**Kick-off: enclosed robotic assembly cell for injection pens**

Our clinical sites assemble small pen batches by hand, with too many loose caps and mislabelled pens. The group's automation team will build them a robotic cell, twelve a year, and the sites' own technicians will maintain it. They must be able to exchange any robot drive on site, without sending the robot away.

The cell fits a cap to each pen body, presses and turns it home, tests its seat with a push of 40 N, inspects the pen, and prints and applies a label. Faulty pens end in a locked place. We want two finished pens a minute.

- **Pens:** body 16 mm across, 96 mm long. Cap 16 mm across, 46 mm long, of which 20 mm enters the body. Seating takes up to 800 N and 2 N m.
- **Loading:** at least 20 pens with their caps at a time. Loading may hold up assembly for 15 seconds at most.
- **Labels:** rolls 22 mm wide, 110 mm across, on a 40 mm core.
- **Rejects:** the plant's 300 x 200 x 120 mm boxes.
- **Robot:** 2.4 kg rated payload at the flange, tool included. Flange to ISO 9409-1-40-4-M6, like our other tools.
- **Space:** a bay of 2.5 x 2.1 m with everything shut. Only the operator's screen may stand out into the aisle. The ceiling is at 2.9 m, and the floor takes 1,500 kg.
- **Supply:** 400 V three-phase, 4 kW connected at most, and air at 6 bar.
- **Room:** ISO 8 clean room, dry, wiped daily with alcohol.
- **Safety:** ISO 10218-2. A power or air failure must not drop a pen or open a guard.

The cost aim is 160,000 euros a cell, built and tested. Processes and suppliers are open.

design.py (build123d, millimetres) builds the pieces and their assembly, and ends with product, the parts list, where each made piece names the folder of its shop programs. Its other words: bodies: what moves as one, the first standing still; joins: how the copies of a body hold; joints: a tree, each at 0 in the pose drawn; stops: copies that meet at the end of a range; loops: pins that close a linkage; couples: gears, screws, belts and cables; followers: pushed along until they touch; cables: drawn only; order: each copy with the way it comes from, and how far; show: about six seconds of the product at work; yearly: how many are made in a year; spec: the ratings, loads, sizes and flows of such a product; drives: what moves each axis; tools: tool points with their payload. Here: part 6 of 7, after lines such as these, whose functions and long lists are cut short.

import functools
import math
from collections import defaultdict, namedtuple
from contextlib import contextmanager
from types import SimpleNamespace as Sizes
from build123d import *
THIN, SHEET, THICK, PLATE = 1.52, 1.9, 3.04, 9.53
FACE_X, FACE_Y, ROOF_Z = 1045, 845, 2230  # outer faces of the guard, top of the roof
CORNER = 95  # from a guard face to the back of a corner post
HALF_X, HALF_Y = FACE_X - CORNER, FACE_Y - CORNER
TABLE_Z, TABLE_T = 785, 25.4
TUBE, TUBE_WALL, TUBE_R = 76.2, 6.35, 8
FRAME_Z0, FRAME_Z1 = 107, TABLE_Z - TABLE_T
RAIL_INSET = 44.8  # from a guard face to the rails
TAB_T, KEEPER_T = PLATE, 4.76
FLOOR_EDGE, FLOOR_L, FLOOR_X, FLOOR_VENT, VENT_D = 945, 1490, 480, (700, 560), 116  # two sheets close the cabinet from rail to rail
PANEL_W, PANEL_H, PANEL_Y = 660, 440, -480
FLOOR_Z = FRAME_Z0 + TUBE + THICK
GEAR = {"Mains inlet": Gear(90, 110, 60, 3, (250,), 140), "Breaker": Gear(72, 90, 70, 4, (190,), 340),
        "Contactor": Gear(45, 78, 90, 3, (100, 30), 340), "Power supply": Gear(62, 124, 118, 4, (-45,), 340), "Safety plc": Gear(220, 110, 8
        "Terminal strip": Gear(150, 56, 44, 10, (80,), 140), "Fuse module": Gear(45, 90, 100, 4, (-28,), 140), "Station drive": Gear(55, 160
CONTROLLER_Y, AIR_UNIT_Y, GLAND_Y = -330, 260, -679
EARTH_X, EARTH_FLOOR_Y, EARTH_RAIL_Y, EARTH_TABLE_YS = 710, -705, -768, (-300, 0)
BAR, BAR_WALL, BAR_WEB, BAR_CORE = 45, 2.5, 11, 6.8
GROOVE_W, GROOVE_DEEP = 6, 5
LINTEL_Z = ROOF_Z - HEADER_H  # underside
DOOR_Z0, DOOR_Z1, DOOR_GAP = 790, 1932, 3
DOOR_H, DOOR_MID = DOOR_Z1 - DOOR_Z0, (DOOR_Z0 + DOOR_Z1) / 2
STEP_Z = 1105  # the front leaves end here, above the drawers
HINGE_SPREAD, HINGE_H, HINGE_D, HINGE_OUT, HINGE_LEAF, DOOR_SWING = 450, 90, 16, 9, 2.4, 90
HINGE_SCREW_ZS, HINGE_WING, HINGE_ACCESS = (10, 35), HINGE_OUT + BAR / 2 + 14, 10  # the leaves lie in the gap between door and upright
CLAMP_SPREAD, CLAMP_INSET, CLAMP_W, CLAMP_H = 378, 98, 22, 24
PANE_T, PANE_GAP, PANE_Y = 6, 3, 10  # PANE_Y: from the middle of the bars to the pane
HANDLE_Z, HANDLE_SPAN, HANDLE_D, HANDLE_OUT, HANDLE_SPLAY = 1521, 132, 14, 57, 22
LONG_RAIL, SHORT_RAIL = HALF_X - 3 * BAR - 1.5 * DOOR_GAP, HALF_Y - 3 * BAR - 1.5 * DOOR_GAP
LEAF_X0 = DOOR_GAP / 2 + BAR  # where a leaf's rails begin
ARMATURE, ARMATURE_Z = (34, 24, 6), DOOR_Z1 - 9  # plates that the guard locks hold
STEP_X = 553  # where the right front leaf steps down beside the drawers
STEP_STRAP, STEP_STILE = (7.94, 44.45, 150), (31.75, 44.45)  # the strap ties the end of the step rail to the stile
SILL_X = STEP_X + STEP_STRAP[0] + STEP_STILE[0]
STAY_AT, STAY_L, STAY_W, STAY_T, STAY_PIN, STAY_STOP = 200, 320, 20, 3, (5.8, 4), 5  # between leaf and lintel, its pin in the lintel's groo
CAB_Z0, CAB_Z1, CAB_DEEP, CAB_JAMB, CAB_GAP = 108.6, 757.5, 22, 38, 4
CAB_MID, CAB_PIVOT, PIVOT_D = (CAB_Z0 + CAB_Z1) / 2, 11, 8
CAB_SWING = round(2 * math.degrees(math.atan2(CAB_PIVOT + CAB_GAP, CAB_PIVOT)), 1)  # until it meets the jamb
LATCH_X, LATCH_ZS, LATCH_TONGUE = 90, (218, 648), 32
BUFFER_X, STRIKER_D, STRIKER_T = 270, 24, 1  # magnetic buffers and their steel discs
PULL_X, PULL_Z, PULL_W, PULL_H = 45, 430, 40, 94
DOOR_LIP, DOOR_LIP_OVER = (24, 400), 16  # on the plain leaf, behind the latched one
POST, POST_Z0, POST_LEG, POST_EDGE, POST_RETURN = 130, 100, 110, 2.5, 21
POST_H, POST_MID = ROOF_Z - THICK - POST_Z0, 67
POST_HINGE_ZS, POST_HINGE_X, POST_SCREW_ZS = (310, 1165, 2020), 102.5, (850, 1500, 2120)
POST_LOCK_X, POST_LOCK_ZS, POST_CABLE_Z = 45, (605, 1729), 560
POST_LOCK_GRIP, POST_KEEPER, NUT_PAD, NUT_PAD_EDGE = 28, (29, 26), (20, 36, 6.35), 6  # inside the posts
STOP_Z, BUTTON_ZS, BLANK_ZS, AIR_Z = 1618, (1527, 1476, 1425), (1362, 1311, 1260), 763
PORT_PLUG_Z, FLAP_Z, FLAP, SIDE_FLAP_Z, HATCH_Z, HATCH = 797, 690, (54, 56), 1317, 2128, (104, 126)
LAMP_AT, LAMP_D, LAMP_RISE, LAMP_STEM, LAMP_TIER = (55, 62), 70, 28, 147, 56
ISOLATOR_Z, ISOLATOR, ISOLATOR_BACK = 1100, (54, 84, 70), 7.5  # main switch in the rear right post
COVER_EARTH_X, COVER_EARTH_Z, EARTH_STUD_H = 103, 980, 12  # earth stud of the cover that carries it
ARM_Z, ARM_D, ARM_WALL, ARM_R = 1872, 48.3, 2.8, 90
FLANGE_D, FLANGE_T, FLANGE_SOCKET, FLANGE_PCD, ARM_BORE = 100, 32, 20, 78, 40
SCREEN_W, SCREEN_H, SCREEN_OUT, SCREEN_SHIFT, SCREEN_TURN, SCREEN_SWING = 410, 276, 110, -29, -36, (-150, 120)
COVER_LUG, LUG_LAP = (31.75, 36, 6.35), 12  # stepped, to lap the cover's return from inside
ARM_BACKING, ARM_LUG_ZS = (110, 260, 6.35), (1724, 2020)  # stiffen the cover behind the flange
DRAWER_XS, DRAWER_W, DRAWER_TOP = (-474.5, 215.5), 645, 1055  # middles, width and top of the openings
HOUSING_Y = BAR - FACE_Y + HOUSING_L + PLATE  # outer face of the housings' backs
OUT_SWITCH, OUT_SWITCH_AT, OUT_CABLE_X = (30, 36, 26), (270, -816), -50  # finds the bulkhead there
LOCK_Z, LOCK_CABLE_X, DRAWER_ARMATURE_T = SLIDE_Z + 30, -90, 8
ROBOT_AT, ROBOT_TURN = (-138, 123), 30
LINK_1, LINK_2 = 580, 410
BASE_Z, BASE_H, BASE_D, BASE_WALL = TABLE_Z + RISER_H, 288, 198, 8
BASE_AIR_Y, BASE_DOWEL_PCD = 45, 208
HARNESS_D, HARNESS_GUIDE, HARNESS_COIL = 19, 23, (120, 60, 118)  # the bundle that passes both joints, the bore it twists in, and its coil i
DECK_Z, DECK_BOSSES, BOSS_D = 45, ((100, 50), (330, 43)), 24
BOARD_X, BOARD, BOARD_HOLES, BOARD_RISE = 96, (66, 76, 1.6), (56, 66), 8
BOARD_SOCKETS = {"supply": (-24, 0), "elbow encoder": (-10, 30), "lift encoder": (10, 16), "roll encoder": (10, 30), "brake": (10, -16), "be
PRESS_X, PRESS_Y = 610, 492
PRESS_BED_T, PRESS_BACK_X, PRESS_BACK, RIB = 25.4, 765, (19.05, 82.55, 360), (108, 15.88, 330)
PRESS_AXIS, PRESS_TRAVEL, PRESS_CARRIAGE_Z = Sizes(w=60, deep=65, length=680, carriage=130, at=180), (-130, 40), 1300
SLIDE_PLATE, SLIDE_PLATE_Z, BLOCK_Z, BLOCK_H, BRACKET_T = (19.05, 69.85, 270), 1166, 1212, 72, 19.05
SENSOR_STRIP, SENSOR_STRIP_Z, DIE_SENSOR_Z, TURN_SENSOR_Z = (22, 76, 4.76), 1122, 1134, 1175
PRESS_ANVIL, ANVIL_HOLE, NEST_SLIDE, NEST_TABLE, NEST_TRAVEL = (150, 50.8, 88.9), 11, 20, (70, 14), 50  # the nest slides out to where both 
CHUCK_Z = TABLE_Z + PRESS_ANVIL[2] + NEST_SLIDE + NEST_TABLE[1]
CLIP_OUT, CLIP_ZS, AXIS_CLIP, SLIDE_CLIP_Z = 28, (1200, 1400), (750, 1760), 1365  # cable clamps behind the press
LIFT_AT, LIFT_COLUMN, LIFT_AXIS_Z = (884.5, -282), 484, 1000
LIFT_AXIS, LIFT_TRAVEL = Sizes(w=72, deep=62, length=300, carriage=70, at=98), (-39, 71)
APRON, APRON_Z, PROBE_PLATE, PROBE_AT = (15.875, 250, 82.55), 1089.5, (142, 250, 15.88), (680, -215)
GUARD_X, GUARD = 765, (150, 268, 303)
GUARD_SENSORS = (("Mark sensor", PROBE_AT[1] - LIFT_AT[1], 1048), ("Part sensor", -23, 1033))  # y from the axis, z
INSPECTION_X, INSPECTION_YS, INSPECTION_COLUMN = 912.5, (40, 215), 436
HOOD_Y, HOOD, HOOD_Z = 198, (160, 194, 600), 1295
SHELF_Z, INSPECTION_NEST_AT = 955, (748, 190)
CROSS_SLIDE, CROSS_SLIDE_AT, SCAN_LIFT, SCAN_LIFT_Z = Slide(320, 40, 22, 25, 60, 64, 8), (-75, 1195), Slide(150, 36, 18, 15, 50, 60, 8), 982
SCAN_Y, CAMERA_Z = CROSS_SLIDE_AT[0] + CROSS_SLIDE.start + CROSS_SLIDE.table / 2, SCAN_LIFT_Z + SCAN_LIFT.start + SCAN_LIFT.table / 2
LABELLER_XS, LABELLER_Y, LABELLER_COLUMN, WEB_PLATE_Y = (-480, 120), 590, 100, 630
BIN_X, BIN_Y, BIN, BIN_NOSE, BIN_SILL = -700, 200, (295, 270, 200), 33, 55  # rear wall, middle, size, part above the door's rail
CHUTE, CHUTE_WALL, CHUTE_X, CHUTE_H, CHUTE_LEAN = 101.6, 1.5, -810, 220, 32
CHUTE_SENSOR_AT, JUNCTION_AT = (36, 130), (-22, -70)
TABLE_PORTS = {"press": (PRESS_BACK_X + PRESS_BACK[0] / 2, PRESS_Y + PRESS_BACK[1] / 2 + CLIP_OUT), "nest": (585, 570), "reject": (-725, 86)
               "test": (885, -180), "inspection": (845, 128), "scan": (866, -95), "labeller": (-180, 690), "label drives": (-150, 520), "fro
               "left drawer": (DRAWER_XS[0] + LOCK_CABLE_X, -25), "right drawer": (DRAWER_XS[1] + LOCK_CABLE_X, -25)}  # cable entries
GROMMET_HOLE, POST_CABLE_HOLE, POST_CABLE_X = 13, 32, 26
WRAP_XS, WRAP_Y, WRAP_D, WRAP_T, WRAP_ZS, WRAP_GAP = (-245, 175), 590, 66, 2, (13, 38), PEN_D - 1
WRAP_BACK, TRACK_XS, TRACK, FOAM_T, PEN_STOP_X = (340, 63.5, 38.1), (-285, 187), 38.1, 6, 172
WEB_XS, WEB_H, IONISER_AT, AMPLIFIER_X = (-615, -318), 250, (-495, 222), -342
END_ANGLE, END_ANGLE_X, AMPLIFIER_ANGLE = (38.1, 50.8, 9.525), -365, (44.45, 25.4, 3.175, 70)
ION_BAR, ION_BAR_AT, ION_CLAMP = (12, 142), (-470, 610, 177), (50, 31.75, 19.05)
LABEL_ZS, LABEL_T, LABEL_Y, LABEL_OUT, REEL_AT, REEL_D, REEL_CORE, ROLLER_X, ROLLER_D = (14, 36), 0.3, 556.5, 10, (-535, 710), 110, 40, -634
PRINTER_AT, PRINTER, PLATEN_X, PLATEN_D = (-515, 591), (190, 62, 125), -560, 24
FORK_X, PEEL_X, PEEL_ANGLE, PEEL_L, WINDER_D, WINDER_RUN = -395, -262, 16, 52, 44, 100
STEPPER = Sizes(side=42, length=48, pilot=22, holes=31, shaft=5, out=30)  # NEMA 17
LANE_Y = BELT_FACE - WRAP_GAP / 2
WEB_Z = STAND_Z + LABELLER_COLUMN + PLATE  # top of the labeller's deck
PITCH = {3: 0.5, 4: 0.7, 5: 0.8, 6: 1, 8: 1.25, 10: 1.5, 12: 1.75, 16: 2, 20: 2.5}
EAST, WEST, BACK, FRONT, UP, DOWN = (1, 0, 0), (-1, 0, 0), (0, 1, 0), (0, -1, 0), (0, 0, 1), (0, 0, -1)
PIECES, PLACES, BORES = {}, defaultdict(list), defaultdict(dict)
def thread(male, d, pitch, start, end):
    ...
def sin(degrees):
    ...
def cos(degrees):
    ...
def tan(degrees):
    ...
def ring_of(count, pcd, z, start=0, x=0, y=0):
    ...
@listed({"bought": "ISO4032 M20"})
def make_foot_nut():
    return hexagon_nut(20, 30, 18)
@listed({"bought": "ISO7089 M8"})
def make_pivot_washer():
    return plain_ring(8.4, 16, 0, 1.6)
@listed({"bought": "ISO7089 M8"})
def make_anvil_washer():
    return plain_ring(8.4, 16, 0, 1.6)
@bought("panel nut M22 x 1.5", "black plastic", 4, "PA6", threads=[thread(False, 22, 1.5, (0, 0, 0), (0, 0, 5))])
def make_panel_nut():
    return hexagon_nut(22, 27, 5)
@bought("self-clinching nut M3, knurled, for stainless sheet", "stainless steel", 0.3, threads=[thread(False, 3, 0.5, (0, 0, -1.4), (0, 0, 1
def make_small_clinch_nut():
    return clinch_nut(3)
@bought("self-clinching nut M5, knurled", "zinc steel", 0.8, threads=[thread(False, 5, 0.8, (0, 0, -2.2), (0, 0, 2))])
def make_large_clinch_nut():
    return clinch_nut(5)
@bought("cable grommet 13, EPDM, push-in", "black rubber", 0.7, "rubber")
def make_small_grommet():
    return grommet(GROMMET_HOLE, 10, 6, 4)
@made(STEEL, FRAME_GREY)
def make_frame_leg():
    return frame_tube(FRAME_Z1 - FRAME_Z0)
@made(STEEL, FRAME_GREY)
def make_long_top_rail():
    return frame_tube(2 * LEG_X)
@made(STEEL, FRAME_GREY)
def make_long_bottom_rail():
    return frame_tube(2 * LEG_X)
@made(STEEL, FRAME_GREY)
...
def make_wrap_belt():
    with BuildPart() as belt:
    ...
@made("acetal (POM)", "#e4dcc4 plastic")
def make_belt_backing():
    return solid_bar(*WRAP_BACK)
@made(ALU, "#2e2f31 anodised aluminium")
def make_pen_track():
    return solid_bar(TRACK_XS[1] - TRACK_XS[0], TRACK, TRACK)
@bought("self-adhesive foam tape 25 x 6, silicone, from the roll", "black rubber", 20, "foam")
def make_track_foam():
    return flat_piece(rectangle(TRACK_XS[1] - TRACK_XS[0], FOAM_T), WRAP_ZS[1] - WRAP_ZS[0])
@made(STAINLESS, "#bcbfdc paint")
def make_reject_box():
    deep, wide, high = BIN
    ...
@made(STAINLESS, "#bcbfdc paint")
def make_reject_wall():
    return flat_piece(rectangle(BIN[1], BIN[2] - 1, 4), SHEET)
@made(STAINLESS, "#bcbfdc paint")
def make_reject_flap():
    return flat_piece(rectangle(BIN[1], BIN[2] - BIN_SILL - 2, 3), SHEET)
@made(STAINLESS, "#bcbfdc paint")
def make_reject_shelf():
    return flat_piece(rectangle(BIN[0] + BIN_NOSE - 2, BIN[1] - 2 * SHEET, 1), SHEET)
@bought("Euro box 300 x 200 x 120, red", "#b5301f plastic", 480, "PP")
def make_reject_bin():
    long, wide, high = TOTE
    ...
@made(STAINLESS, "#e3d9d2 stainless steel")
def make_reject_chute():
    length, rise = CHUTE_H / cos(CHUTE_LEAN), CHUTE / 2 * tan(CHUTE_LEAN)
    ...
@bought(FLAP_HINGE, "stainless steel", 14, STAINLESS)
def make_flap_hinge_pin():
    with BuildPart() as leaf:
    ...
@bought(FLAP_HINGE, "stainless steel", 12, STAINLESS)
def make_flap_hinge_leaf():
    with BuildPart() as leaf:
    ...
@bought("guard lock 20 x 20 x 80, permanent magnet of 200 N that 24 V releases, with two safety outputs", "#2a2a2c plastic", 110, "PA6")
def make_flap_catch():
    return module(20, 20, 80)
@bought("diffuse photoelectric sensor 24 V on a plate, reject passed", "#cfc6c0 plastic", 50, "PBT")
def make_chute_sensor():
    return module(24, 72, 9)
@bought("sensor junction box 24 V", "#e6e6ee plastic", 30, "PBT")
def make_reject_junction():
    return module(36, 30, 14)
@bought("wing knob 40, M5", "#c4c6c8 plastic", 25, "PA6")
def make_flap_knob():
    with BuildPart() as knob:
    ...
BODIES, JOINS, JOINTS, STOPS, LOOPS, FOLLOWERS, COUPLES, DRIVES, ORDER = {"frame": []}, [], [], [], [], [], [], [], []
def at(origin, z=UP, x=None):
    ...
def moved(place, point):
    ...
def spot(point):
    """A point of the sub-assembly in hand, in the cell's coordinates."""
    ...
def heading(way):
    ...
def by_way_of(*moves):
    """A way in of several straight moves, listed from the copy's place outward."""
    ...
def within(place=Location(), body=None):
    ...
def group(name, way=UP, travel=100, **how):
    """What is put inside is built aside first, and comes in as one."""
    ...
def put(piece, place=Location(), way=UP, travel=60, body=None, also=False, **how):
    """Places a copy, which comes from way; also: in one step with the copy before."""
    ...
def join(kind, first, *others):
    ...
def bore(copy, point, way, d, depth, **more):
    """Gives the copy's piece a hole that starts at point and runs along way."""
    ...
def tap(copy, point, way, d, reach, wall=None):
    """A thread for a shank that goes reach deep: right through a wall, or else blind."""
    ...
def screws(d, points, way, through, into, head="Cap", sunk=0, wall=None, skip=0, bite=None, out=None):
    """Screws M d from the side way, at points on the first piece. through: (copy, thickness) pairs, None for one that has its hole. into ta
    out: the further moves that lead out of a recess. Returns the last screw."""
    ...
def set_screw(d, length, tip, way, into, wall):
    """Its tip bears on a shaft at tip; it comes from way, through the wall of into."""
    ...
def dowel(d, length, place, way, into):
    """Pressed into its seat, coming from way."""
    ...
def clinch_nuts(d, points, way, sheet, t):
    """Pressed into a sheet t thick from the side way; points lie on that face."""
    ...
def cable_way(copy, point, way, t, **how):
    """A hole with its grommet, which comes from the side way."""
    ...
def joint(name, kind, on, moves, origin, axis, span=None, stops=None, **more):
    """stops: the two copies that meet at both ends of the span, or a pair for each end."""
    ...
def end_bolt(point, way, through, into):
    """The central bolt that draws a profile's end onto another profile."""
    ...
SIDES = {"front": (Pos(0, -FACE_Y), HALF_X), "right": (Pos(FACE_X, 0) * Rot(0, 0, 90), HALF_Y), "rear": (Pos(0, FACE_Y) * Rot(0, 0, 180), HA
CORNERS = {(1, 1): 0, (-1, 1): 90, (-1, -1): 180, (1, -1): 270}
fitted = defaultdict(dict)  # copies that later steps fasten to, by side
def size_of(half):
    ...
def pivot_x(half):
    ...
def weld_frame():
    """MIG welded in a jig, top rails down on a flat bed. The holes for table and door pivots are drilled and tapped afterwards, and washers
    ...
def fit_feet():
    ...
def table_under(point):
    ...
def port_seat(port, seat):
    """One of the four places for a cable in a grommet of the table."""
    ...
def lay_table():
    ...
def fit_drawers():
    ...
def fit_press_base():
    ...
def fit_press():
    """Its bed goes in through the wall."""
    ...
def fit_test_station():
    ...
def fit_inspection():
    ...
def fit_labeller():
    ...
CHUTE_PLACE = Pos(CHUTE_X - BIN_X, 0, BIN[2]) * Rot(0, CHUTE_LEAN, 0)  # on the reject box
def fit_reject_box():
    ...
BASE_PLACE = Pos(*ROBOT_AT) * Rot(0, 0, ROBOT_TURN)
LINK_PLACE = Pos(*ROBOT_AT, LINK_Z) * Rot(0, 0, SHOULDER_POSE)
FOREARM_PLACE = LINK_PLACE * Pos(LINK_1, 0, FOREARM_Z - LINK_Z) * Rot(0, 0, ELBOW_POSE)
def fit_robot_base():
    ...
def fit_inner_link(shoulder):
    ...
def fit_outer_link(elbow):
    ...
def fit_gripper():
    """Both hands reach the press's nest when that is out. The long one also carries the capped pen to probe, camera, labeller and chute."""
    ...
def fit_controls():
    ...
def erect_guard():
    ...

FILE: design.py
def fit_screen(cover):
    """On the front left cover; the post's face is y = 0."""
    backing = put("Arm backing", at((0, SHEET, 0), BACK), BACK, 20)
    join("weld", backing, cover)  # TIG
    with group("screen arm", FRONT):
        flange = put("Arm flange", at((0, 0, 0), FRONT))
        arm = put("Screen arm", Pos(0, FLANGE_SOCKET - FLANGE_T, 0), FRONT, 30)
        join("weld", arm, flange)  # TIG
    screws(6, [(x, SHEET + ARM_BACKING[2], z) for x, z, _ in ring_of(4, FLANGE_PCD, 0, 45)], BACK, [(backing, ARM_BACKING[2]), (cover, SHEET)], flange)
    with within(Pos(*(arm_corners()[-1] + Vector(0, FLANGE_SOCKET - FLANGE_T, 0))) * Rot(0, 0, SCREEN_TURN)):
        head, swivel = put("Coupling head", way=DOWN), put("Coupling swivel", body="screen", also=True)
        for z in (12, 28):
            set_screw(6, 12, (0, -ARM_D / 2, z), FRONT, head, 16)
        join("glue", put("Screen housing", way=DOWN, travel=40, body="screen"), put("Screen glass", body="screen", also=True))  # bonded as bought
        joint("screen", "hinge", "frame", "screen", (0, 0, -30), UP, SCREEN_SWING, (swivel, head), holds_by=[swivel, head])


def weld_post_back(sx, sy, turn):
    """TIG welded. Returns the back and the pads that the cover's hinges are screwed to."""
    with within(Rot(0, 0, turn)):
        back, cap = put("Post back", Pos(0, 0, POST_Z0)), put("Post cap", Pos(0, 0, POST_Z0 + POST_H))
        middle = (POST_Z0 + CAB_Z1) / 2
        jambs = put("Cabinet jamb", at((-CAB_JAMB / 2, CORNER, middle), FRONT), WEST), put("Cabinet jamb", at((CORNER, -CAB_JAMB / 2, middle), WEST), FRONT)
        join("weld", back, cap, *jambs)
        for side, s, jamb in zip((turn + 180, turn + 90), (-1, 1), jambs):
            fitted[list(SIDES)[side // 90 % 4]]["jamb", s] = jamb
        if (sx, sy) == (-1, -1):
            fitted["roof"]["bracket"] = put("Lamp bracket", Pos(*LAMP_AT, ROOF_Z) * Rot(0, 0, 180))
            join("weld", fitted["roof"]["bracket"], cap)
    out = (0, sy, 0)
    pads = [put("Nut pad", at((sx * POST_HINGE_X, sy * SHEET, z), out, (sx, 0, 0)), out, 20, also=k > 0) for k, z in enumerate(POST_HINGE_ZS)]
    keepers = [put("Post keeper", at((sx * (SHEET + POST_KEEPER[0] / 2), sy * (POST - POST_LOCK_GRIP), z), out), (sx, 0, 0), 20) for piece, _, z in post_fittings(sx, sy) if piece == "Post lock"]
    join("weld", back, *pads, *keepers)
    for point, way in (((sx * POST_CABLE_X, sy * SHEET, POST_CABLE_Z), out), ((sx * SHEET, sy * POST_CABLE_X, POST_CABLE_Z), (sx, 0, 0))):
        join("press", put("Post grommet", at(point, way), way, 10), back)
    return back, pads


def fit_posts():
    covers = {(-1, -1): "Screen post cover", (1, -1): "Button post cover", (-1, 1): "Rear left post cover", (1, 1): "Rear right post cover"}
    for (sx, sy), turn in CORNERS.items():
        name, lug_y = covers[sx, sy].lower(), POST - POST_RETURN - NUT_PAD_EDGE
        with within(Pos(sx * HALF_X, sy * HALF_Y)):
            with group(f"back of the {name}", (sx, sy, 0), 60):
                back, pads = weld_post_back(sx, sy, turn)
            zs = POST_SCREW_ZS
            screws(5, [(sx * SHEET, sy * (CORNER - BAR / 2), z) for z in zs], (sx, 0, 0), [(back, SHEET)], fitted["front" if sy < 0 else "rear"][-sx * sy], head="Button", skip=GROOVE_DEEP)
            screws(5, [(sx * (CORNER - BAR / 2), sy * SHEET, z) for z in zs], (0, sy, 0), [(back, SHEET)], fitted["left" if sx < 0 else "right"][sx * sy], head="Button", skip=GROOVE_DEEP)
            with group(name, (sx, 0, 0), 140):
                cover, out = put(covers[sx, sy], Pos(0, 0, POST_Z0)), (0, sy, 0)
                hinges = [put("Post hinge", at((0, 0, z), (0, 0, sx * sy), (sx, 0, 0)), (0, -sy, 0), 20, also=k > 0) for k, z in enumerate(POST_HINGE_ZS)]
                lugs = {z: put("Cover lug", at((sx * SHEET, sy * lug_y, z), (sx, 0, 0), out), (0, -sy, 0), 20) for z in ARM_LUG_ZS if (sx, sy) == (-1, -1)}
                join("weld", cover, *hinges)
                for lug in lugs.values():
                    join("weld", lug, cover)  # TIG
                if (sx, sy) == (1, 1):
                    join("weld", put("Welded earth stud", at((COVER_EARTH_X, POST - SHEET, COVER_EARTH_Z), FRONT), FRONT, 20), cover)  # by capacitor discharge
                for piece, x, z in post_fittings(sx, sy):
                    if piece == "Emergency stop":
                        put("Stop disc", at((sx * x, sy * POST, z), out), out, 10)
                    put(piece, at((sx * x, sy * POST, z), out), out, 55)
                    put("Panel nut", at((sx * x, sy * (POST - SHEET), z), (0, -sy, 0)), (0, -sy, 0), 50)
                    if piece == "Isolator handle":
                        put("Isolator", at((sx * x, sy * (POST - ISOLATOR_BACK), z), out), (0, -sy, 0), 20)
                    if piece == "Post lock":
                        seat = (sx * x, sy * (POST - POST_LOCK_GRIP - 4), z)
                        put("Latch tongue", at(seat, out, (-sx, 0, 0)), (0, -sy, 0), 20)
                        screws(6, [seat], (0, -sy, 0), [(None, 4)], None, bite=8)
                lids = [("Post hatch", HATCH, (sx * POST, sy * POST_MID, HATCH_Z), (sx, 0, 0))]
                lids += [("Port flap", FLAP, (sx * POST_MID, sy * POST, FLAP_Z), out) if sy < 0 else ("Port flap", FLAP, (sx * POST, sy * POST_MID, SIDE_FLAP_Z), (sx, 0, 0))]
                for piece, (w, h), middle, way in lids:
                    with within(at(middle, way)):
                        corners = [(u * (w / 2 - 7), v * (h / 2 - 7)) for u, v in CORNERS]
                        clinch_nuts(3, [(u, v, -SHEET) for u, v in corners], DOWN, cover, SHEET)
                        lid = put(piece, travel=10)
                        screws(3, [(u, v, THIN) for u, v in corners], UP, [(lid, THIN), (None, SHEET)], None, head="Button", bite=1.5)
                if (sx, sy) == (-1, -1):
                    with within(Pos(-POST_MID, -POST, ARM_Z)):
                        fit_screen(cover)
            for hinge, pad, z in zip(hinges, pads, POST_HINGE_ZS):
                screws(5, [(sx * POST_HINGE_X, -3 * sy, z)], (0, -sy, 0), [(hinge, 3), (back, SHEET)], pad, head="Button", wall=NUT_PAD[2], bite=5)
            for z, lug in lugs.items():  # the cover that carries the screen is also screwed shut
                screws(5, [(0, sy * lug_y, z)], (-sx, 0, 0), [(back, SHEET)], lug, head="Button", wall=COVER_LUG[2], bite=6)
    with within(Pos(-HALF_X - LAMP_AT[0], -HALF_Y - LAMP_AT[1], ROOF_Z + LAMP_RISE)):
        cable_way(fitted["roof"]["bracket"], (0, 0, -THICK), DOWN, THICK, **by_way_of((0, 0, -12), (200, 0, 0)))
        stem = put("Lamp stem")
        for k, lens in enumerate(("Green lamp", "Amber lamp", "Red lamp")):
            put(lens, Pos(0, 0, LAMP_STEM + k * LAMP_TIER), also=True)
            put("Lamp ring", Pos(0, 0, LAMP_STEM + (k + 1) * LAMP_TIER - 11), also=True)
        screws(3, ring_of(4, 54, 14, 45), UP, [(stem, 14)], fitted["roof"]["bracket"], sunk=5.1, wall=THICK)


def fit_door_pan(piece, middle, x):
    """Stainless sheet is not magnetic, so a steel disc faces the buffer at x."""
    door, striker = put(piece, middle), put("Striker", at((x, THIN, FRAME_Z1 - TUBE / 2), BACK), BACK, 30)
    join("glue", striker, door)
    return door, striker


def fit_plain_door(half, middle, body, latched):
    """Its lip is hooked in behind the latched leaf, which then keeps it shut."""
    turn = {"at": spot((CAB_GAP / 2, CAB_DEEP, CAB_MID)), "axis": list(UP), "angle": 4}
    with within(body=body), group(body, turn=turn, **by_way_of((-DOOR_LIP_OVER - 4, 0, 0), (0, -80, 0))):
        door, striker = fit_door_pan(f"{size_of(half)} plain door", middle, -BUFFER_X)
        join("weld", put("Door lip", at((CAB_GAP / 2 + DOOR_LIP_OVER - DOOR_LIP[0] / 2, CAB_DEEP, CAB_MID), BACK), BACK, 20), door)  # TIG
    return door, striker, latched


def fit_latched_door(name, half, middle, body):
    """Its tongues go on last, through the opening beside it."""
    cams = {}
    with within(body=body), group(body, FRONT, 80):
        door, striker = fit_door_pan(f"{size_of(half)} latched door", middle, BUFFER_X)
        join("glue", put("Recessed pull", at((PULL_X, 0, PULL_Z), FRONT), FRONT, 25), door)
        for z, level, way in zip(LATCH_ZS, ("lower", "upper"), (DOWN, UP)):
            cam, place = f"{name} {level} latch", at((LATCH_X, 0, z), FRONT, way)
            with within(place):
                housing, spindle = put("Latch housing", travel=50), put("Latch spindle", body=cam, also=True)
                put("Panel nut", Pos(0, 0, -THIN - 5), DOWN, 50)
                if half == HALF_Y:
                    join("press", put("Latch grip", Pos(0, 0, 7), UP, 10, body=cam), spindle)
            cams[cam] = place, level, housing, spindle
    way_out = [(0, 20, 0), (-300, 0, 0), (0, -200, 0)]
    for cam, (place, level, housing, spindle) in cams.items():
        with within(body=cam):
            tongue = put("Latch tongue", place * Pos(0, 0, -RAIL_INSET - 4), **by_way_of(*way_out))
            screws(6, [moved(place, (0, 0, -RAIL_INSET - 4))], BACK, [(None, 4)], None, bite=8, out=way_out)
        joint(cam, "hinge", body, cam, place.position, FRONT, (0, 90), (spindle, housing), holds_by=[tongue, fitted[name][level]])
    return door, striker, dict.fromkeys(cams, 90)


def hang_cabinet_doors():
    for name, (place, half) in SIDES.items():
        side, width = fitted[name], half - CAB_JAMB - 1.5 * CAB_GAP
        with within(place):
            for s in (1, -1):
                body, buffer_at = f"{name} {'right' if s > 0 else 'left'} cabinet door", (s * BUFFER_X, RAIL_INSET, FRAME_Z1 - TUBE / 2)
                middle, pivot = at((s * (width + CAB_GAP) / 2, 0, CAB_MID), BACK, WEST), (s * pivot_x(half), CAB_PIVOT)
                buffer = put("Door buffer", at(buffer_at, FRONT), FRONT, 15)
                tap(side["top"], buffer_at, BACK, 6, 10, TUBE_WALL)
                put("Pivot washer", Pos(*pivot, FRAME_Z0), FRONT, 30)
                door, striker, first = fit_latched_door(name, half, middle, body) if s > 0 else fit_plain_door(half, middle, body, {**first, f"{name} right cabinet door": CAB_SWING})
                put("Pivot washer", Pos(*pivot, CAB_Z1), FRONT, 30)
                put("Upper pivot", at((*pivot, FRAME_Z1), DOWN), UP, 40)
                tap(table_under((*pivot, 0)), (*pivot, TABLE_Z), DOWN, 10, 0, TABLE_T)
                put("Lower pivot", Pos(*pivot, FRAME_Z0), DOWN, 25)
                tap(side["tab", s], (*pivot, FRAME_Z0 - TAB_T), UP, 10, 0, TAB_T)
                bore(door, (*pivot, CAB_Z1), DOWN, PIVOT_D + 0.2, THIN)
                bore(door, (*pivot, CAB_Z0), UP, PIVOT_D + 0.2, THIN)
                joint(body, "hinge", "frame", body, (*pivot, CAB_MID), (0, 0, s), (0, CAB_SWING), ((striker, buffer), (door, side["jamb", s])), after=first)


def fit_stay_stop(lintel, axis, s):
    """A dowel in the lintel's groove, which the stay's pin meets when the leaf stands square to its side."""
    offset = HINGE_OUT + BAR / 2
    x = axis - s * (offset + math.sqrt(STAY_L ** 2 - (STAY_AT + offset) ** 2) - (STAY_PIN[0] + STAY_STOP) / 2)
    bore(lintel, (x, BAR / 2, LINTEL_Z), UP, STAY_STOP, 13, through=False, ream=True)
    return dowel(STAY_STOP, 12, Pos(x, BAR / 2, LINTEL_Z), DOWN, lintel)

def hang_leaf(name, half, s):
    """One guard door; s = 1 is the right leaf as seen from outside."""
    body, front, y = f"{name} {'right' if s > 0 else 'left'} door", name == "front", BAR / 2
    rail = LONG_RAIL if half == HALF_X else SHORT_RAIL
    x0, x1, z0, z1 = LEAF_X0, LEAF_X0 + rail, STEP_Z if front else DOOR_Z0, DOOR_Z1
    rail_piece, reject = f"{size_of(half)} door rail", (name, s) == ("left", -1)
    # Rails: piece, ends, height of the middle, the side that faces the pane, and where the clamps stand
    rails = [(rail_piece, x0, x1, z1 - y, DOWN, (x0 + CLAMP_INSET, x1 - CLAMP_INSET))]
    if front and s > 0:
        rails += [("Step rail", x0, STEP_X, z0 + y, UP, (x0 + CLAMP_INSET, STEP_X - CLAMP_INSET)), ("Sill rail", STEP_X, x1, DOOR_Z0 + y, UP, ((STEP_X + BAR + x1) / 2,))]
    else:
        rails += [(rail_piece, x0, x1, z0 + y, UP, (x0 + CLAMP_INSET, x1 - CLAMP_INSET)[reject:])]
    heights = [DOOR_MID + k * CLAMP_SPREAD for k in (-1, 0, 1)]
    glazing = ("Stepped pane" if s > 0 else "Front pane") if front else "Reject pane" if reject else "Side pane" if half == HALF_Y else "Rear pane"

    def clamps(points, facing):
        return [(put("Pane clamp", at(p, facing, tuple(Vector(BACK).cross(Vector(facing)))), -Vector(facing), 30, also=k > 0), p, facing) for k, p in enumerate(points)]

    def fasten(held, into):
        for clamp, point, facing in held:
            screws(5, [Vector(point) + Vector(facing) * CLAMP_H], facing, [(clamp, CLAMP_H)], into, sunk=6, skip=GROOVE_DEEP)

    axis = s * (x1 + BAR + DOOR_GAP / 2)
    stop = fit_stay_stop(fitted[name]["lintel"], axis, s)
    with within(body=body):
        with group(body, **by_way_of((0, 0, -STAY_PIN[1] - 0.5), (0, -110, 0))):
            put(glazing, at((0, y + PANE_Y + PANE_T * (s > 0), DOOR_MID), (0, -s, 0), (s, 0, 0)))
            bars = []
            for piece, a, b, z, facing, xs in rails:
                held = clamps([(s * x, y, z + facing[2] * y) for x in xs], facing)
                bars.append(put(piece, at((s * a, y, z), (s, 0, 0), facing), -Vector(facing)))
                fasten(held, bars[-1])
            if front and s > 0:
                thick, middle = STEP_STRAP[0], SILL_X - STEP_STILE[0] / 2
                with group("step", FRONT):
                    step, strap = put("Step stile", Pos(middle, y, DOOR_Z0 + BAR)), put("Step strap", Pos(STEP_X + thick / 2, y, STEP_Z + BAR - STEP_STRAP[2]), WEST, 20)
                    screws(8, [(STEP_X, y, STEP_Z - z) for z in (25, 85)], WEST, [(strap, thick)], step, "Flat", bite=16)
                screws(8, [(STEP_X + thick, y, STEP_Z + y)], EAST, [(strap, thick)], bars[1], "Flat", bite=16)
                end_bolt((middle, y, DOOR_Z0), DOWN, bars[2], step)
            held = clamps([(s * x1, y, z) for z in heights[front and s < 0:]], (-s, 0, 0))
            stile = put("Front hinge stile" if front and s < 0 else "Hinge stile", at((s * (x1 + y), y, DOOR_MID - s * DOOR_H / 2), (0, 0, s), (s, 0, 0)), (s, 0, 0))
            fasten(held, stile)
            held = clamps([(s * x0, y, z) for z in heights[front or reject:]], (s, 0, 0))
            meeting = put("Front meeting stile" if front else "Meeting stile", at((s * (x0 - y), y, z0), UP, (s, 0, 0)), (-s, 0, 0))
            fasten(held, meeting)
            for (_, a, b, z, _, _), copy in zip(rails, bars):
                if a == x0:
                    end_bolt((s * (x0 - BAR), y, z), (-s, 0, 0), meeting, copy)
                if b == x1:
                    end_bolt((s * (x1 + BAR), y, z), (s, 0, 0), stile, copy)
            handle = put("Door handle", at((s * (x0 - y), 0, HANDLE_Z), FRONT, (s, 0, 0)), FRONT)
            screws(5, [(s * (x0 - y), BAR, HANDLE_Z + k * HANDLE_SPAN / 2) for k in (-1, 1)], BACK, [(meeting, BAR)], handle, head="Button", bite=5)
            armature = put("Lock armature", at((s * (x0 - y), BAR, ARMATURE_Z), BACK, WEST), BACK, 20)
            screws(4, [(s * (x0 - y), BAR + ARMATURE[2], ARMATURE_Z)], BACK, [(armature, ARMATURE[2])], meeting, sunk=4.2)
            stay, pivot = f"{body} stay", (axis - s * STAY_AT, y, z1)
            put("Stay pivot", at(pivot, UP, (-s, 0, 0)), UP, 20)
            arm = put("Stay arm", at(pivot, UP, (-s, 0, 0)), body=stay, also=True)
            tap(bars[0], pivot, DOWN, 5, GROOVE_DEEP + 8)
            hinges = []
            for k in (-1, 1):
                place = at((axis, -HINGE_OUT, DOOR_MID + k * HINGE_SPREAD), (0, 0, s), (-s, 0, 0))
                with within(place):
                    hinges.append((place, put("Hinge frame leaf", way=WEST, travel=30, body="frame")))
                    moving = put("Hinge door leaf", also=True)
                    screws(4, [(DOOR_GAP / 2 - HINGE_LEAF, -HINGE_OUT - y, z) for z in HINGE_SCREW_ZS], WEST, [(moving, HINGE_LEAF)], stile, "Flat", skip=GROOVE_DEEP)
    for place, fixed in hinges:
        with within(place):
            screws(4, [(HINGE_LEAF - DOOR_GAP / 2, -HINGE_OUT - y, -z) for z in HINGE_SCREW_ZS], EAST, [(fixed, HINGE_LEAF)], fitted[name][s], "Flat", skip=GROOVE_DEEP,
                   out=[(BAR + DOOR_GAP, 0, 0), (0, 3 * BAR, 0)])
            for z in HINGE_SCREW_ZS:
                bore(stile, (DOOR_GAP / 2 + BAR, -HINGE_OUT - y, -z), WEST, HINGE_ACCESS, BAR)
    joint(body, "hinge", "frame", body, (axis, -HINGE_OUT, DOOR_MID + HINGE_SPREAD), (0, 0, s), (0, DOOR_SWING))
    joint(stay, "hinge", body, stay, pivot, UP)
    LOOPS.append({"between": ["frame", stay], "type": "slot", "at": spot((pivot[0] - s * STAY_L, y, LINTEL_Z)), "axis": list(UP), "along": heading(EAST)})
    STOPS.append({"joint": body, "at": DOOR_SWING, "between": [arm, stop]})


def hang_guard_doors():
    for name in ("rear", "left", "front"):
        place, half = SIDES[name]
        with within(place):
            for s in (-1, 1):
                hang_leaf(name, half, s)


with group("base frame"):
    weld_frame()
    fit_feet()
lay_table()
fit_outer_link(fit_inner_link(fit_robot_base()))
fit_gripper()
fit_press_base()
fit_test_station()
fit_inspection()
fit_labeller()
fit_reject_box()
fit_drawers()
fit_controls()
erect_guard()
fit_press()
fit_posts()
hang_cabinet_doors()
hang_guard_doors()

for _piece, _entry in PIECES.items():  # the tapped holes of bought units
    _taps = [thread(False, b.tap, PITCH[b.tap], b.at, Vector(b.at) + Vector(b.way) * b.tap_depth) for b in BORES[_piece].values() if b.tap and "bought" in _entry]
    if _taps:
        _entry["threads"] = _entry.get("threads", []) + _taps


def copies(piece, shape):
    return [shape.moved(place) for place in PLACES[piece]]


# ======== Cables and air lines. Of the robot's, only the two tool lines run outside, from the user ports into the hollow quill.
# Mains, 400 V 3~ 16 A: the site's cord comes up through a gland to the feed terminals, then to the isolator in the rear right post and back to the breaker.
#   From the breaker one phase feeds the power supply, and all go through both safety contactors in series to the terminal strip.
# Earth: from the terminal strip a lead of its own to frame, cabinet floor, both table plates, the press slide and the isolator's post cover; each motor cable has an earth core.
# Drive supply, 230 V: terminal strip to the robot controller (10 A, one phase) and the three station drives (4 A each, another).
# Control, 24 V 20 A, of which 17 A are drawn, through six fused ways of 6 A. It stays on at a stop, so that logic and encoders keep their positions.
#   Ways 1 to 3 feed the safety PLC's groups: guard, buttons, lamps, contactors and valves (3.5 A); touch panel, camera and sensors (4 A); labeller (5.4 A).
#   Way 4 feeds the robot controller's logic (2 A), way 5 the station drives' logic and brakes (1.8 A), way 6 the fan.
# The PLC feeds and reads, each by its own cable: four stop buttons, three guard locks, the reject flap's lock, two drawer locks and two drawer switches (all
#   two channels), three push buttons, stack light, touch panel, air unit, load cell, die sensors, probe, mark, part and vision sensor, camera head, chute sensor,
#   and the labeller's printer, ioniser, gap sensor, end stop and three stepper motors.
# A stop button, or a door or flap that opens, orders safe stop 1: the drives brake the arm within 0.5 s, then safe torque off and both contactors drop.
#   If the mains fails, the controller shorts the motors' windings. All locks hold without power, and release only once the arm stands.
# A drawer's lock releases only while the robot's safely limited position bars it from that housing. Between locked and right out, where the bulkhead closes
#   the opening and its switch finds it, the robot is held at a safe standstill.
# Station drives 1 to 3, 325 V, 6 A peak: press axis, spindle and probe axis, each by one hybrid cable with its brake and encoder.
# Robot controller, 325 V: one hybrid cable to the base connector. From there a motor cable each to shoulder (13 A peak), elbow (8 A),
#   lift (5 A) and roll (3 A), a lead to the shoulder encoder (5 V), and a signal cable (24 V 1 A, encoder bus) to the arm board. The board feeds
#   the other three encoders (5 V 0.2 A), the quill's brake (24 V 0.3 A), the beacon and, by the user socket and the hollow quill, the gripper's valves and jaw sensor
#   (six cores: 24 V, return, the valves of pen jaws, cap jaws and cap slide, and the sensor's output).
# Air, 6 bar: coupling on the screen's post (the other is a spare), air unit, coupling under the robot, air port, quill, valves, grippers and cap slide.
#   Air opens the jaws and springs close them, so a pen stays held when a stop vents the line. The air unit's own valves work nest slide, chuck and the two scan slides.

CABLES = []
POWER, SIGNAL, MOTOR, AIR, EARTH = "black rubber", "#77797c plastic", "#d9731a plastic", "#3f8fd8 plastic", "#5aa832 plastic"
LOOM_Y, TRUNK_Z = PANEL_Y - 175, FLOOR_Z + PANEL_H + 16


def via(*points, place=Location(), body="frame"):
    return [(body, moved(place, point)) for point in points]


def cable(d, finish, corners):
    """A cable by its corners, each rounded to three and a half diameters where there is room."""
    bodies, points = zip(*corners)
    legs = [b - a for a, b in zip(points, points[1:])]
    through = [(bodies[0], points[0], legs[0])]
    for body, corner, a, b in zip(bodies[1:], points[1:], legs, legs[1:]):
        back = min(max(3.5 * d * tan(a.get_angle(b) / 2), d), 0.49 * a.length * (1 + (a is legs[0])), 0.49 * b.length * (1 + (b is legs[-1])))
        through += [(body, corner - a.normalized() * back, a), (body, corner + b.normalized() * back, b)]
    through.append((bodies[-1], points[-1], legs[-1]))
    CABLES.append({"d": d, "finish": finish, "through": [[body, [round(v, 2) for v in p], [round(v, 4) for v in way.normalized()]] for body, p, way in through]})


def terminal(piece, pole, row, number=0):
    """Out of a screw terminal (row 1 on top, -1 below) to the loom in front of the switchgear."""
    w, h, deep, poles, xs, z = GEAR[piece]
    x, z = FLOOR_X + xs[number] + (pole - (poles - 1) / 2) * w / poles, FLOOR_Z + z + 0.39 * row * h
    return via((x, PANEL_Y - 0.65 * deep + 5, z), (x, LOOM_Y - 8 * (pole % 4) - 16 * (row < 0), z))


def trunk(start, x, y):
    """From a terminal up over the mounting panel, and under the table to x, y."""
    foot, z = start[-1][1], TRUNK_Z + 7 * (len(CABLES) % 5)
    return start + via((foot.X, foot.Y, z), (foot.X, PANEL_Y + 40, z), (x, y, z))


_free = [(pole, row) for row in (1, -1) for pole in range(GEAR["Safety plc"].poles)]


def from_plc(which=0):
    """The next free terminal: from the upper row for the cell, from the end of the lower one (-1) for the switchgear."""
    return terminal("Safety plc", *_free.pop(which))


def from_valve(x, y):
    """Up from the air unit's manifold, to under the table."""
    return via(*((70 - FLOOR_X + x, AIR_UNIT_Y + y, z) for z in (FLOOR_Z + 100, TRUNK_Z - 40)))


def hose(valve, port, seat, z, *onward):
    x, y = port_seat(port, seat)
    cable(4, AIR, from_valve(*valve) + via((x, y, TRUNK_Z - 40), (x, y, z)) + list(onward))


def up_through(start, port, seat, *onward):
    """Through one of the table's grommets, at one of its four seats."""
    x, y = port_seat(port, seat)
    return trunk(start, x, y) + via((x, y, onward[0]), *onward[1:])


def into_post(sx, sy, seat, *onward):
    """Into a corner post, and on by points from its inner corner outward."""
    x, z, _ = ring_of(6, 18, 0, 0, POST_CABLE_X, POST_CABLE_Z)[seat]
    points = [(-60, -220, z), (x, -220, z), (x, 32, z), *onward]
    return via(*((sx * (HALF_X + u), sy * (HALF_Y + v), w) for u, v, w in points))


def to_post(d, sx, sy, seat, *onward):
    cable(d, SIGNAL, trunk(from_plc(), sx * (HALF_X - 220), sy * (HALF_Y - 220)) + into_post(sx, sy, seat, *onward))


def wire_switchgear():
    feed = terminal("Mains inlet", 1, -1)
    cable(11.8, POWER, feed + via((feed[-1][1].X, GLAND_Y, FRAME_Z0)))
    for start, seat, x in ((terminal("Mains inlet", 1, 1), 2, POST_MID - 12), (terminal("Breaker", 1, 1), 4, POST_MID + 12)):
        y = POST - ISOLATOR_BACK - ISOLATOR[2] / 2
        cable(8, POWER, trunk(start, HALF_X - 220, HALF_Y - 220) + into_post(1, 1, seat, (x, 64, POST_CABLE_Z + 140), (x, y, ISOLATOR_Z - 160), (x, y, ISOLATOR_Z - ISOLATOR[1] / 2)))
    for d, a, b in ((8, ("Breaker", 1, -1), ("Contactor", 1, 1)),
                    (8, ("Contactor", 1, -1), ("Contactor", 1, 1, 1)), (8, ("Contactor", 1, -1, 1), ("Terminal strip", 9, 1)), (6, ("Breaker", 3, -1), ("Power supply", 3, 1)),
                    *((6, ("Terminal strip", k, -1), ("Station drive", 0, -1, k)) for k in range(3))):
        cable(d, POWER, terminal(*a) + terminal(*b)[::-1])
    cable(7, SIGNAL, terminal("Power supply", 0, -1) + terminal("Fuse module", 3, 1)[::-1])
    for way in range(3):
        cable(5, SIGNAL, terminal("Fuse module", way, 1) + from_plc(-1)[::-1])
    cable(4, SIGNAL, terminal("Fuse module", 1, -1) + terminal("Station drive", 1, 1)[::-1])
    cable(4, SIGNAL, from_plc(-1) + terminal("Contactor", 0, -1, 1)[::-1])
    cable(4, SIGNAL, terminal("Contactor", 0, 1, 1) + terminal("Contactor", 2, -1)[::-1])
    cable(4, SIGNAL, from_plc(-1) + terminal("Station drive", 2, 1)[::-1])
    for k in (0, 1):
        for pole in (1, 2):
            cable(4, SIGNAL, terminal("Station drive", pole, -1, k) + terminal("Station drive", pole, 1, k + 1)[::-1])
    for pole, y, z in ((9, EARTH_FLOOR_Y, FLOOR_Z), (8, EARTH_RAIL_Y, FRAME_Z0 + TUBE)):
        cable(4, EARTH, terminal("Terminal strip", pole, -1) + via((EARTH_X, y, z + 60), (EARTH_X, y, z + 12)))
    for pole, y in zip((8, 7), EARTH_TABLE_YS):
        cable(4, EARTH, trunk(terminal("Terminal strip", pole, 1), EARTH_X, y) + via((EARTH_X, y, FRAME_Z1 - 12)))
    rise = [(COVER_EARTH_X, 64, POST_CABLE_Z + 140), (COVER_EARTH_X, 64, COVER_EARTH_Z), (COVER_EARTH_X, POST - SHEET - EARTH_STUD_H, COVER_EARTH_Z)]
    cable(4, EARTH, trunk(terminal("Terminal strip", 5, 1), HALF_X - 220, HALF_Y - 220) + into_post(1, 1, 1, *rise))
    socket = [via((x - FLOOR_X, CONTROLLER_Y - 197, FLOOR_Z + 200), (x - FLOOR_X, LOOM_Y, FLOOR_Z + 200)) for x in (80, 120, 165, 142)]
    cable(8, POWER, terminal("Terminal strip", 4, 1) + socket[2][::-1])
    cable(6, SIGNAL, from_plc(-1) + socket[1][::-1])
    cable(4, SIGNAL, terminal("Fuse module", 0, -1) + socket[3][::-1])
    x, y = ROBOT_AT
    cable(14, MOTOR, trunk(socket[0], x, y) + via((x, y, BASE_Z - THICK - 14)))
    valves, fan = (70 - FLOOR_X, AIR_UNIT_Y), (75 - FLOOR_VENT[0], FLOOR_VENT[1], FLOOR_Z + 22)
    cable(5, SIGNAL, trunk(from_plc(-1), valves[0] + 33, valves[1]) + via((valves[0] + 33, valves[1], FLOOR_Z + 100)))
    cable(4, SIGNAL, trunk(terminal("Fuse module", 2, -1), fan[0] + 60, fan[1]) + via((fan[0] + 60, *fan[1:]), fan))
    rise = via((0, BASE_AIR_Y, TRUNK_Z - 40), (0, BASE_AIR_Y, BASE_Z - THICK - 30), place=BASE_PLACE)
    cable(6, AIR, from_valve(-11, 0) + rise)
    inlet = (-FLOOR_X - 90, AIR_UNIT_Y)
    cable(6, AIR, via((*inlet, FLOOR_Z + 170), (*inlet, POST_CABLE_Z)) + into_post(-1, -1, 3, (POST_MID, 32, AIR_Z - 90), (POST_MID, 32, AIR_Z), (POST_MID, POST - 26, AIR_Z)))


def wire_guard():
    for sx, sy in CORNERS:
        to_post(5, sx, sy, 0, (POST_MID + 24, 46, POST_CABLE_Z + 120), (POST_MID + 24, 46, STOP_Z - 80), (POST_MID, 46, STOP_Z), (POST_MID, POST - 47, STOP_Z))
    for seat, z in enumerate(BUTTON_ZS, 1):
        to_post(4, 1, -1, seat, (POST_MID, 36 - 7 * seat, POST_CABLE_Z + 160), (POST_MID, 36 - 7 * seat, z), (POST_MID, POST - 45, z))
    to_post(5, -1, -1, 1, (24, 32, ROOF_Z - 160), (*LAMP_AT, ROOF_Z - 60), (*LAMP_AT, ROOF_Z + LAMP_RISE + LAMP_STEM - 20))
    elbows = [Vector(-HALF_X - POST_MID, -HALF_Y - POST + FLANGE_SOCKET - FLANGE_T, ARM_Z) + corner for corner in arm_corners()]
    bend = [elbows[2] + (elbows[1] - elbows[2]).normalized() * 52, elbows[2] - Vector(0, 0, 52)]
    start = trunk(from_plc(), 220 - HALF_X, 220 - HALF_Y) + into_post(-1, -1, 2, (40, 24, ARM_Z - 200), (POST_MID, 24, ARM_Z))
    cable(7, SIGNAL, start + via(elbows[1], *bend) + via(elbows[3] + Vector(0, 0, SCREEN_TOP - SCREEN_H / 2 + 20), body="screen"))
    for name, port, seat, s in (("front", "front", 0, -1), ("left", "front", 1, 1), ("rear", "rear", 0, 1)):
        place, half = SIDES[name]
        x, y, z = s * (half - BAR / 2), 2 * BAR + 5, LINTEL_Z + BAR / 2
        rise = via((x, y, TABLE_Z + 25), (x, y, z), (x - s * 60, y, z), (x - s * 120, BAR + 6, z), (s * 42, BAR + 6, z), place=place)
        cable(5, SIGNAL, up_through(from_plc(), port, seat, TABLE_Z + 25) + rise)
    for x, name, s in zip(DRAWER_XS, ("left drawer", "right drawer"), (-1, 1)):
        y, u = HOUSING_Y - PLATE - 35, x + LOCK_CABLE_X
        cable(4, SIGNAL, up_through(from_plc(), name, 2, LOCK_Z, (u, HOUSING_Y + 20, LOCK_Z), (u, y, LOCK_Z), (x - 65, y, LOCK_Z)))
        u, low, (v, y) = x + OUT_CABLE_X, TABLE_Z + 3, OUT_SWITCH_AT
        onward = [(u, HOUSING_Y + 30, TABLE_Z + 16), (u, HOUSING_Y - 30, TABLE_Z + 16), (u, HOUSING_Y - 70, low), (u, y, low), (x + s * (v - OUT_SWITCH[0] / 2), y, low)]
        cable(4, SIGNAL, up_through(from_plc(), name, 3, TABLE_Z + 16, *onward))  # it lies on the table, under the bulkhead
    x, y = BIN_X + JUNCTION_AT[0], BIN_Y + JUNCTION_AT[1]
    roof, lock = TABLE_Z + BIN[2], (BIN_X - BIN[0] - BIN_NOSE + STRIKER_T + 20, BIN_Y + BIN[1] / 2 - 12)
    cable(4, SIGNAL, up_through(from_plc(), "reject", 0, roof - 14, (x, y - 14, roof - 14), (x, y, roof - 14), (x, y, roof)))
    cable(4, SIGNAL, up_through(from_plc(), "reject", 1, roof - 8, (BIN_X - 36, lock[1], roof - 8), (BIN_X - 90, lock[1], roof - 50), (*lock, roof - 50)))
    u, w = CHUTE_SENSOR_AT
    cable(3, SIGNAL, via((u, -CHUTE / 2 - 5, w - 36), (u, -CHUTE / 2 - 5, w - 56), place=Pos(BIN_X, BIN_Y, TABLE_Z) * CHUTE_PLACE) + via((x - 8, y + 6, roof + 14)))


def wire_stations():
    (x, y), clear = TABLE_PORTS["press"], CLIP_ZS[1] + 60
    plugs, side = PRESS_CARRIAGE_Z - PRESS_AXIS.at + PRESS_AXIS.length + 144, PRESS_Y + PRESS_AXIS.w / 2 + CLIP_OUT
    rise = [[(AXIS_CLIP[0] + s * 4, side, z) for z in (AXIS_CLIP[1] - 60, top)] for s, top in ((1, plugs), (-1, plugs - 60))]
    cable(7, MOTOR, up_through(terminal("Station drive", 0, 1), "press", 0, clear, *rise[0], (PRESS_BACK_X - 74, side + 10, plugs), (PRESS_BACK_X - 74, PRESS_Y + 26, plugs)))
    spindle, plate_top = (PRESS_X - 39, PRESS_Y + 13), SLIDE_PLATE_Z + SLIDE_PLATE[2]
    drop = via((*spindle, plugs - 60), (*spindle, plate_top + BRACKET_T + 125), body="press slide")
    cable(7, MOTOR, up_through(terminal("Station drive", 0, 1, 1), "press", 1, clear, *rise[1]) + drop)
    edge, clip = PRESS_X + SLIDE_X + SLIDE_PLATE[0] / 2, PRESS_Y + SLIDE_PLATE[1] / 2 + CLIP_OUT
    socket, eye = BLOCK_Z + BLOCK_H + 88, (edge + 18, PRESS_Y - SLIDE_PLATE[1] / 2 - SENSOR_STRIP[2] - 7)
    stud, loop = (edge, PRESS_Y + SLIDE_PLATE[1] / 2 + 12, BLOCK_Z + BLOCK_H + 8), clear + 120

    def to_slide(u, low, *onward):
        """In a free loop down to the slide's clamp."""
        return via((edge + u, clip + 4, loop), (edge + u, clip + 4, low), *onward, body="press slide")
    cable(4, SIGNAL, up_through(from_plc(), "press", 2, loop) + to_slide(-5, SLIDE_CLIP_Z - 50, (PRESS_X, clip + 4, SLIDE_CLIP_Z - 50), (PRESS_X, clip + 4, socket), (PRESS_X, PRESS_Y + 42, socket)))
    x_out, low = eye[0] + 12, SLIDE_PLATE_Z - 12
    cable(4, SIGNAL, up_through(from_plc(), "press", 3, loop) + to_slide(5, low, (edge + 5, PRESS_Y - 20, low), (x_out, PRESS_Y - 36, low), (x_out, eye[1], DIE_SENSOR_Z), (*eye, DIE_SENSOR_Z)))
    cable(3, SIGNAL, via((*eye, DIE_SENSOR_Z + 2), (x_out, eye[1] - 3, DIE_SENSOR_Z + 6), (x_out, eye[1] + 2, TURN_SENSOR_Z), (eye[0], eye[1] + 2, TURN_SENSOR_Z), body="press slide"))  # from its tee plug
    cable(4, EARTH, trunk(terminal("Terminal strip", 6, 1), x, y) + via((x, y, loop)) + to_slide(0, stud[2], stud))
    face, z = PRESS_Y + PRESS_ANVIL[1] / 2, TABLE_Z + PRESS_ANVIL[2] + 4
    for seat, s in ((0, 1), (1, -1)):
        end = PRESS_X - NEST_TRAVEL / 2 + s * 55
        hose((11, 20 * s), "nest", seat, z, *via((end, face + 25, z), (end, face, z)))
    hose((-11, 24), "nest", 3, CHUCK_Z + 60, *via((PRESS_X, face + 25, CHUCK_Z + 12), (PRESS_X, PRESS_Y + 22, CHUCK_Z + 12), body="nest"))
    x, y = TABLE_PORTS["test"]
    plugs = (LIFT_AT[0] - BAR / 2 - 72, LIFT_AXIS_Z + LIFT_AXIS.length + 200)
    cable(7, MOTOR, up_through(terminal("Station drive", 0, 1, 2), "test", 0, plugs[1], (plugs[0], y, plugs[1]), (plugs[0], LIFT_AT[1] + 26, plugs[1])))
    probe = APRON_Z + APRON[2] + PROBE_PLATE[2] + 10
    cable(4, SIGNAL, up_through(from_plc(), "test", 1, probe + 40) + via((PROBE_AT[0] + 90, PROBE_AT[1], probe), (PROBE_AT[0] + 11, PROBE_AT[1], probe), body="probe slide"))
    for seat, (_, v, z) in enumerate(GUARD_SENSORS, 2):
        v += LIFT_AT[1]
        cable(4, SIGNAL, up_through(from_plc(), "test", seat, 900, (GUARD_X + 24, v, 950), (GUARD_X + 24, v, z - 15), (GUARD_X, v, z - 15)))
    x, y = TABLE_PORTS["inspection"]
    camera = (INSPECTION_NEST_AT[0], SCAN_Y + SCAN_LIFT.w / 2 + 20)
    cable(5, SIGNAL, up_through(from_plc(), "inspection", 1, SHELF_Z + 18) + via((*camera, SHELF_Z + 18), (*camera, CAMERA_Z - 22.5), body="scan head"))
    (v, z), u = CROSS_SLIDE_AT, INSPECTION_X - BAR / 2 - PLATE - CROSS_SLIDE.h / 2
    for seat, s, end in ((3, -1, v + 8), (0, 1, v + 170)):
        hose((-33, 20 * s), "scan", seat, z - 70, *via((u, end, z - 55), (u, end, z - CROSS_SLIDE.w / 2)))
    u, v = u - CROSS_SLIDE.h / 2 - CROSS_SLIDE.t - PLATE - SCAN_LIFT.h + 4, SCAN_Y - SCAN_LIFT.w / 2
    for seat, s, z in ((1, 1, SCAN_LIFT_Z + 10), (2, -1, SCAN_LIFT_Z + SCAN_LIFT.length - 10)):
        hose((33, 20 * s), "scan", seat, z - 60, *via((u, v - 35, z), (u, v, z), body="scan carriage"))
    cable(7, SIGNAL, up_through(from_plc(), "inspection", 3, 860, (INSPECTION_X, y + 20, 860), (INSPECTION_X, y + 20, HOOD_Z + 45)))
    (x, y), (u, z), back, top = TABLE_PORTS["labeller"], IONISER_AT, WEB_PLATE_Y + 45, WEB_Z + WEB_H + AMPLIFIER_ANGLE[2] + 9
    cable(5, SIGNAL, up_through(from_plc(), "labeller", 2, WEB_Z + 60, (x - 40, 570, WEB_Z + 60), (PRINTER_AT[0] + PRINTER[0] / 2, 570, WEB_Z + 60)))
    cable(4, SIGNAL, up_through(from_plc(), "labeller", 1, WEB_Z + 70, (x - 120, y, WEB_Z + 70), (u, y, WEB_Z + z), (u, WEB_PLATE_Y, WEB_Z + z)))
    cable(4, SIGNAL, up_through(from_plc(), "labeller", 3, WEB_Z + 95, (AMPLIFIER_X + 50, back, WEB_Z + 95), (AMPLIFIER_X + 50, back, top), (AMPLIFIER_X + 18, back, top)))
    cable(3, SIGNAL, up_through(from_plc(), "labeller", 0, WEB_Z + 50, (x + 40, WRAP_Y + 25, WEB_Z + 50), (PEN_STOP_X, WRAP_Y + 25, WEB_Z + 50), (PEN_STOP_X, LANE_Y + 7, WEB_Z + 50)))
    end, v, w = ION_BAR_AT
    cable(3, SIGNAL, via((u + 33, v, WEB_Z + z), (u + 62, v, WEB_Z + z), (u + 62, v, WEB_Z + w), (end, v, WEB_Z + w)))  # supply unit to ionising bar
    end, v, w = END_ANGLE_X + END_ANGLE[2] / 2 + 14, WEB_PLATE_Y - END_ANGLE[1], WEB_Z + WEB_H - 14
    fibre = [(AMPLIFIER_X, WEB_PLATE_Y - 11, top), (AMPLIFIER_X, WEB_PLATE_Y - 22, top), (end, WEB_PLATE_Y - 24, w), (end, v - 8, w), (FORK_X, LABEL_Y + 8, WEB_Z + 90), (FORK_X, LABEL_Y + 8, WEB_Z + LABEL_ZS[1] + 8)]
    cable(2, SIGNAL, via(*fibre))
    low = WEB_Z - PLATE - STEPPER.length
    for seat, (u, v) in enumerate(((WRAP_XS[1], WRAP_Y), (PLATEN_X, LABEL_Y - PLATEN_D / 2), winder_at())):  # to the three stepper motors
        lane = port_seat("label drives", seat)[1] - 24
        cable(4, SIGNAL, up_through(from_plc(), "label drives", seat, low - 24, (u, lane, low - 24), (u, v, low - 24), (u, v, low)))


def in_forearm(*points):
    return via(*points, place=FOREARM_PLACE, body="outer link")


def harness(seat, top, *start):
    """From the base connector, round two loose turns, through both hollow drives and in a slack wave along the inner link, into the outer link."""
    (u, v, _), (d, z0, z1) = ring_of(7, 13, 0)[seat], HARNESS_COIL
    coil = [((d / 2 + u) * cos(45 * k + 90), (d / 2 + u) * sin(45 * k + 90), BASE_Z + z0 + (z1 - z0) * k / 16 + v) for k in range(1, 17)]
    base = via(*start or [(u, v, BASE_Z - THICK + 24), (u, v, BASE_Z + z0 + v)], *coil, (u - 25, v + 25, BASE_Z + z1 + 10 + v), (u, v, BASE_Z + z1 + 16 + v), place=BASE_PLACE)
    link = via((u, v, 52 - u), (150, v + 45, 60 - u), (400, v - 32, 88 - u), (LINK_1 - u, v, 92 - u), place=LINK_PLACE, body="inner link")
    return base + link + in_forearm((-u, v, top))


def board_socket(name):
    x, y = BOARD_SOCKETS[name]
    return BOARD_X + x, y, DECK_Z + PLATE + BOARD_RISE + BOARD[2]


def from_board(name, top, *onward):
    x, y, z = board_socket(name)
    return in_forearm((x, y, z), (x, y, top), *onward)
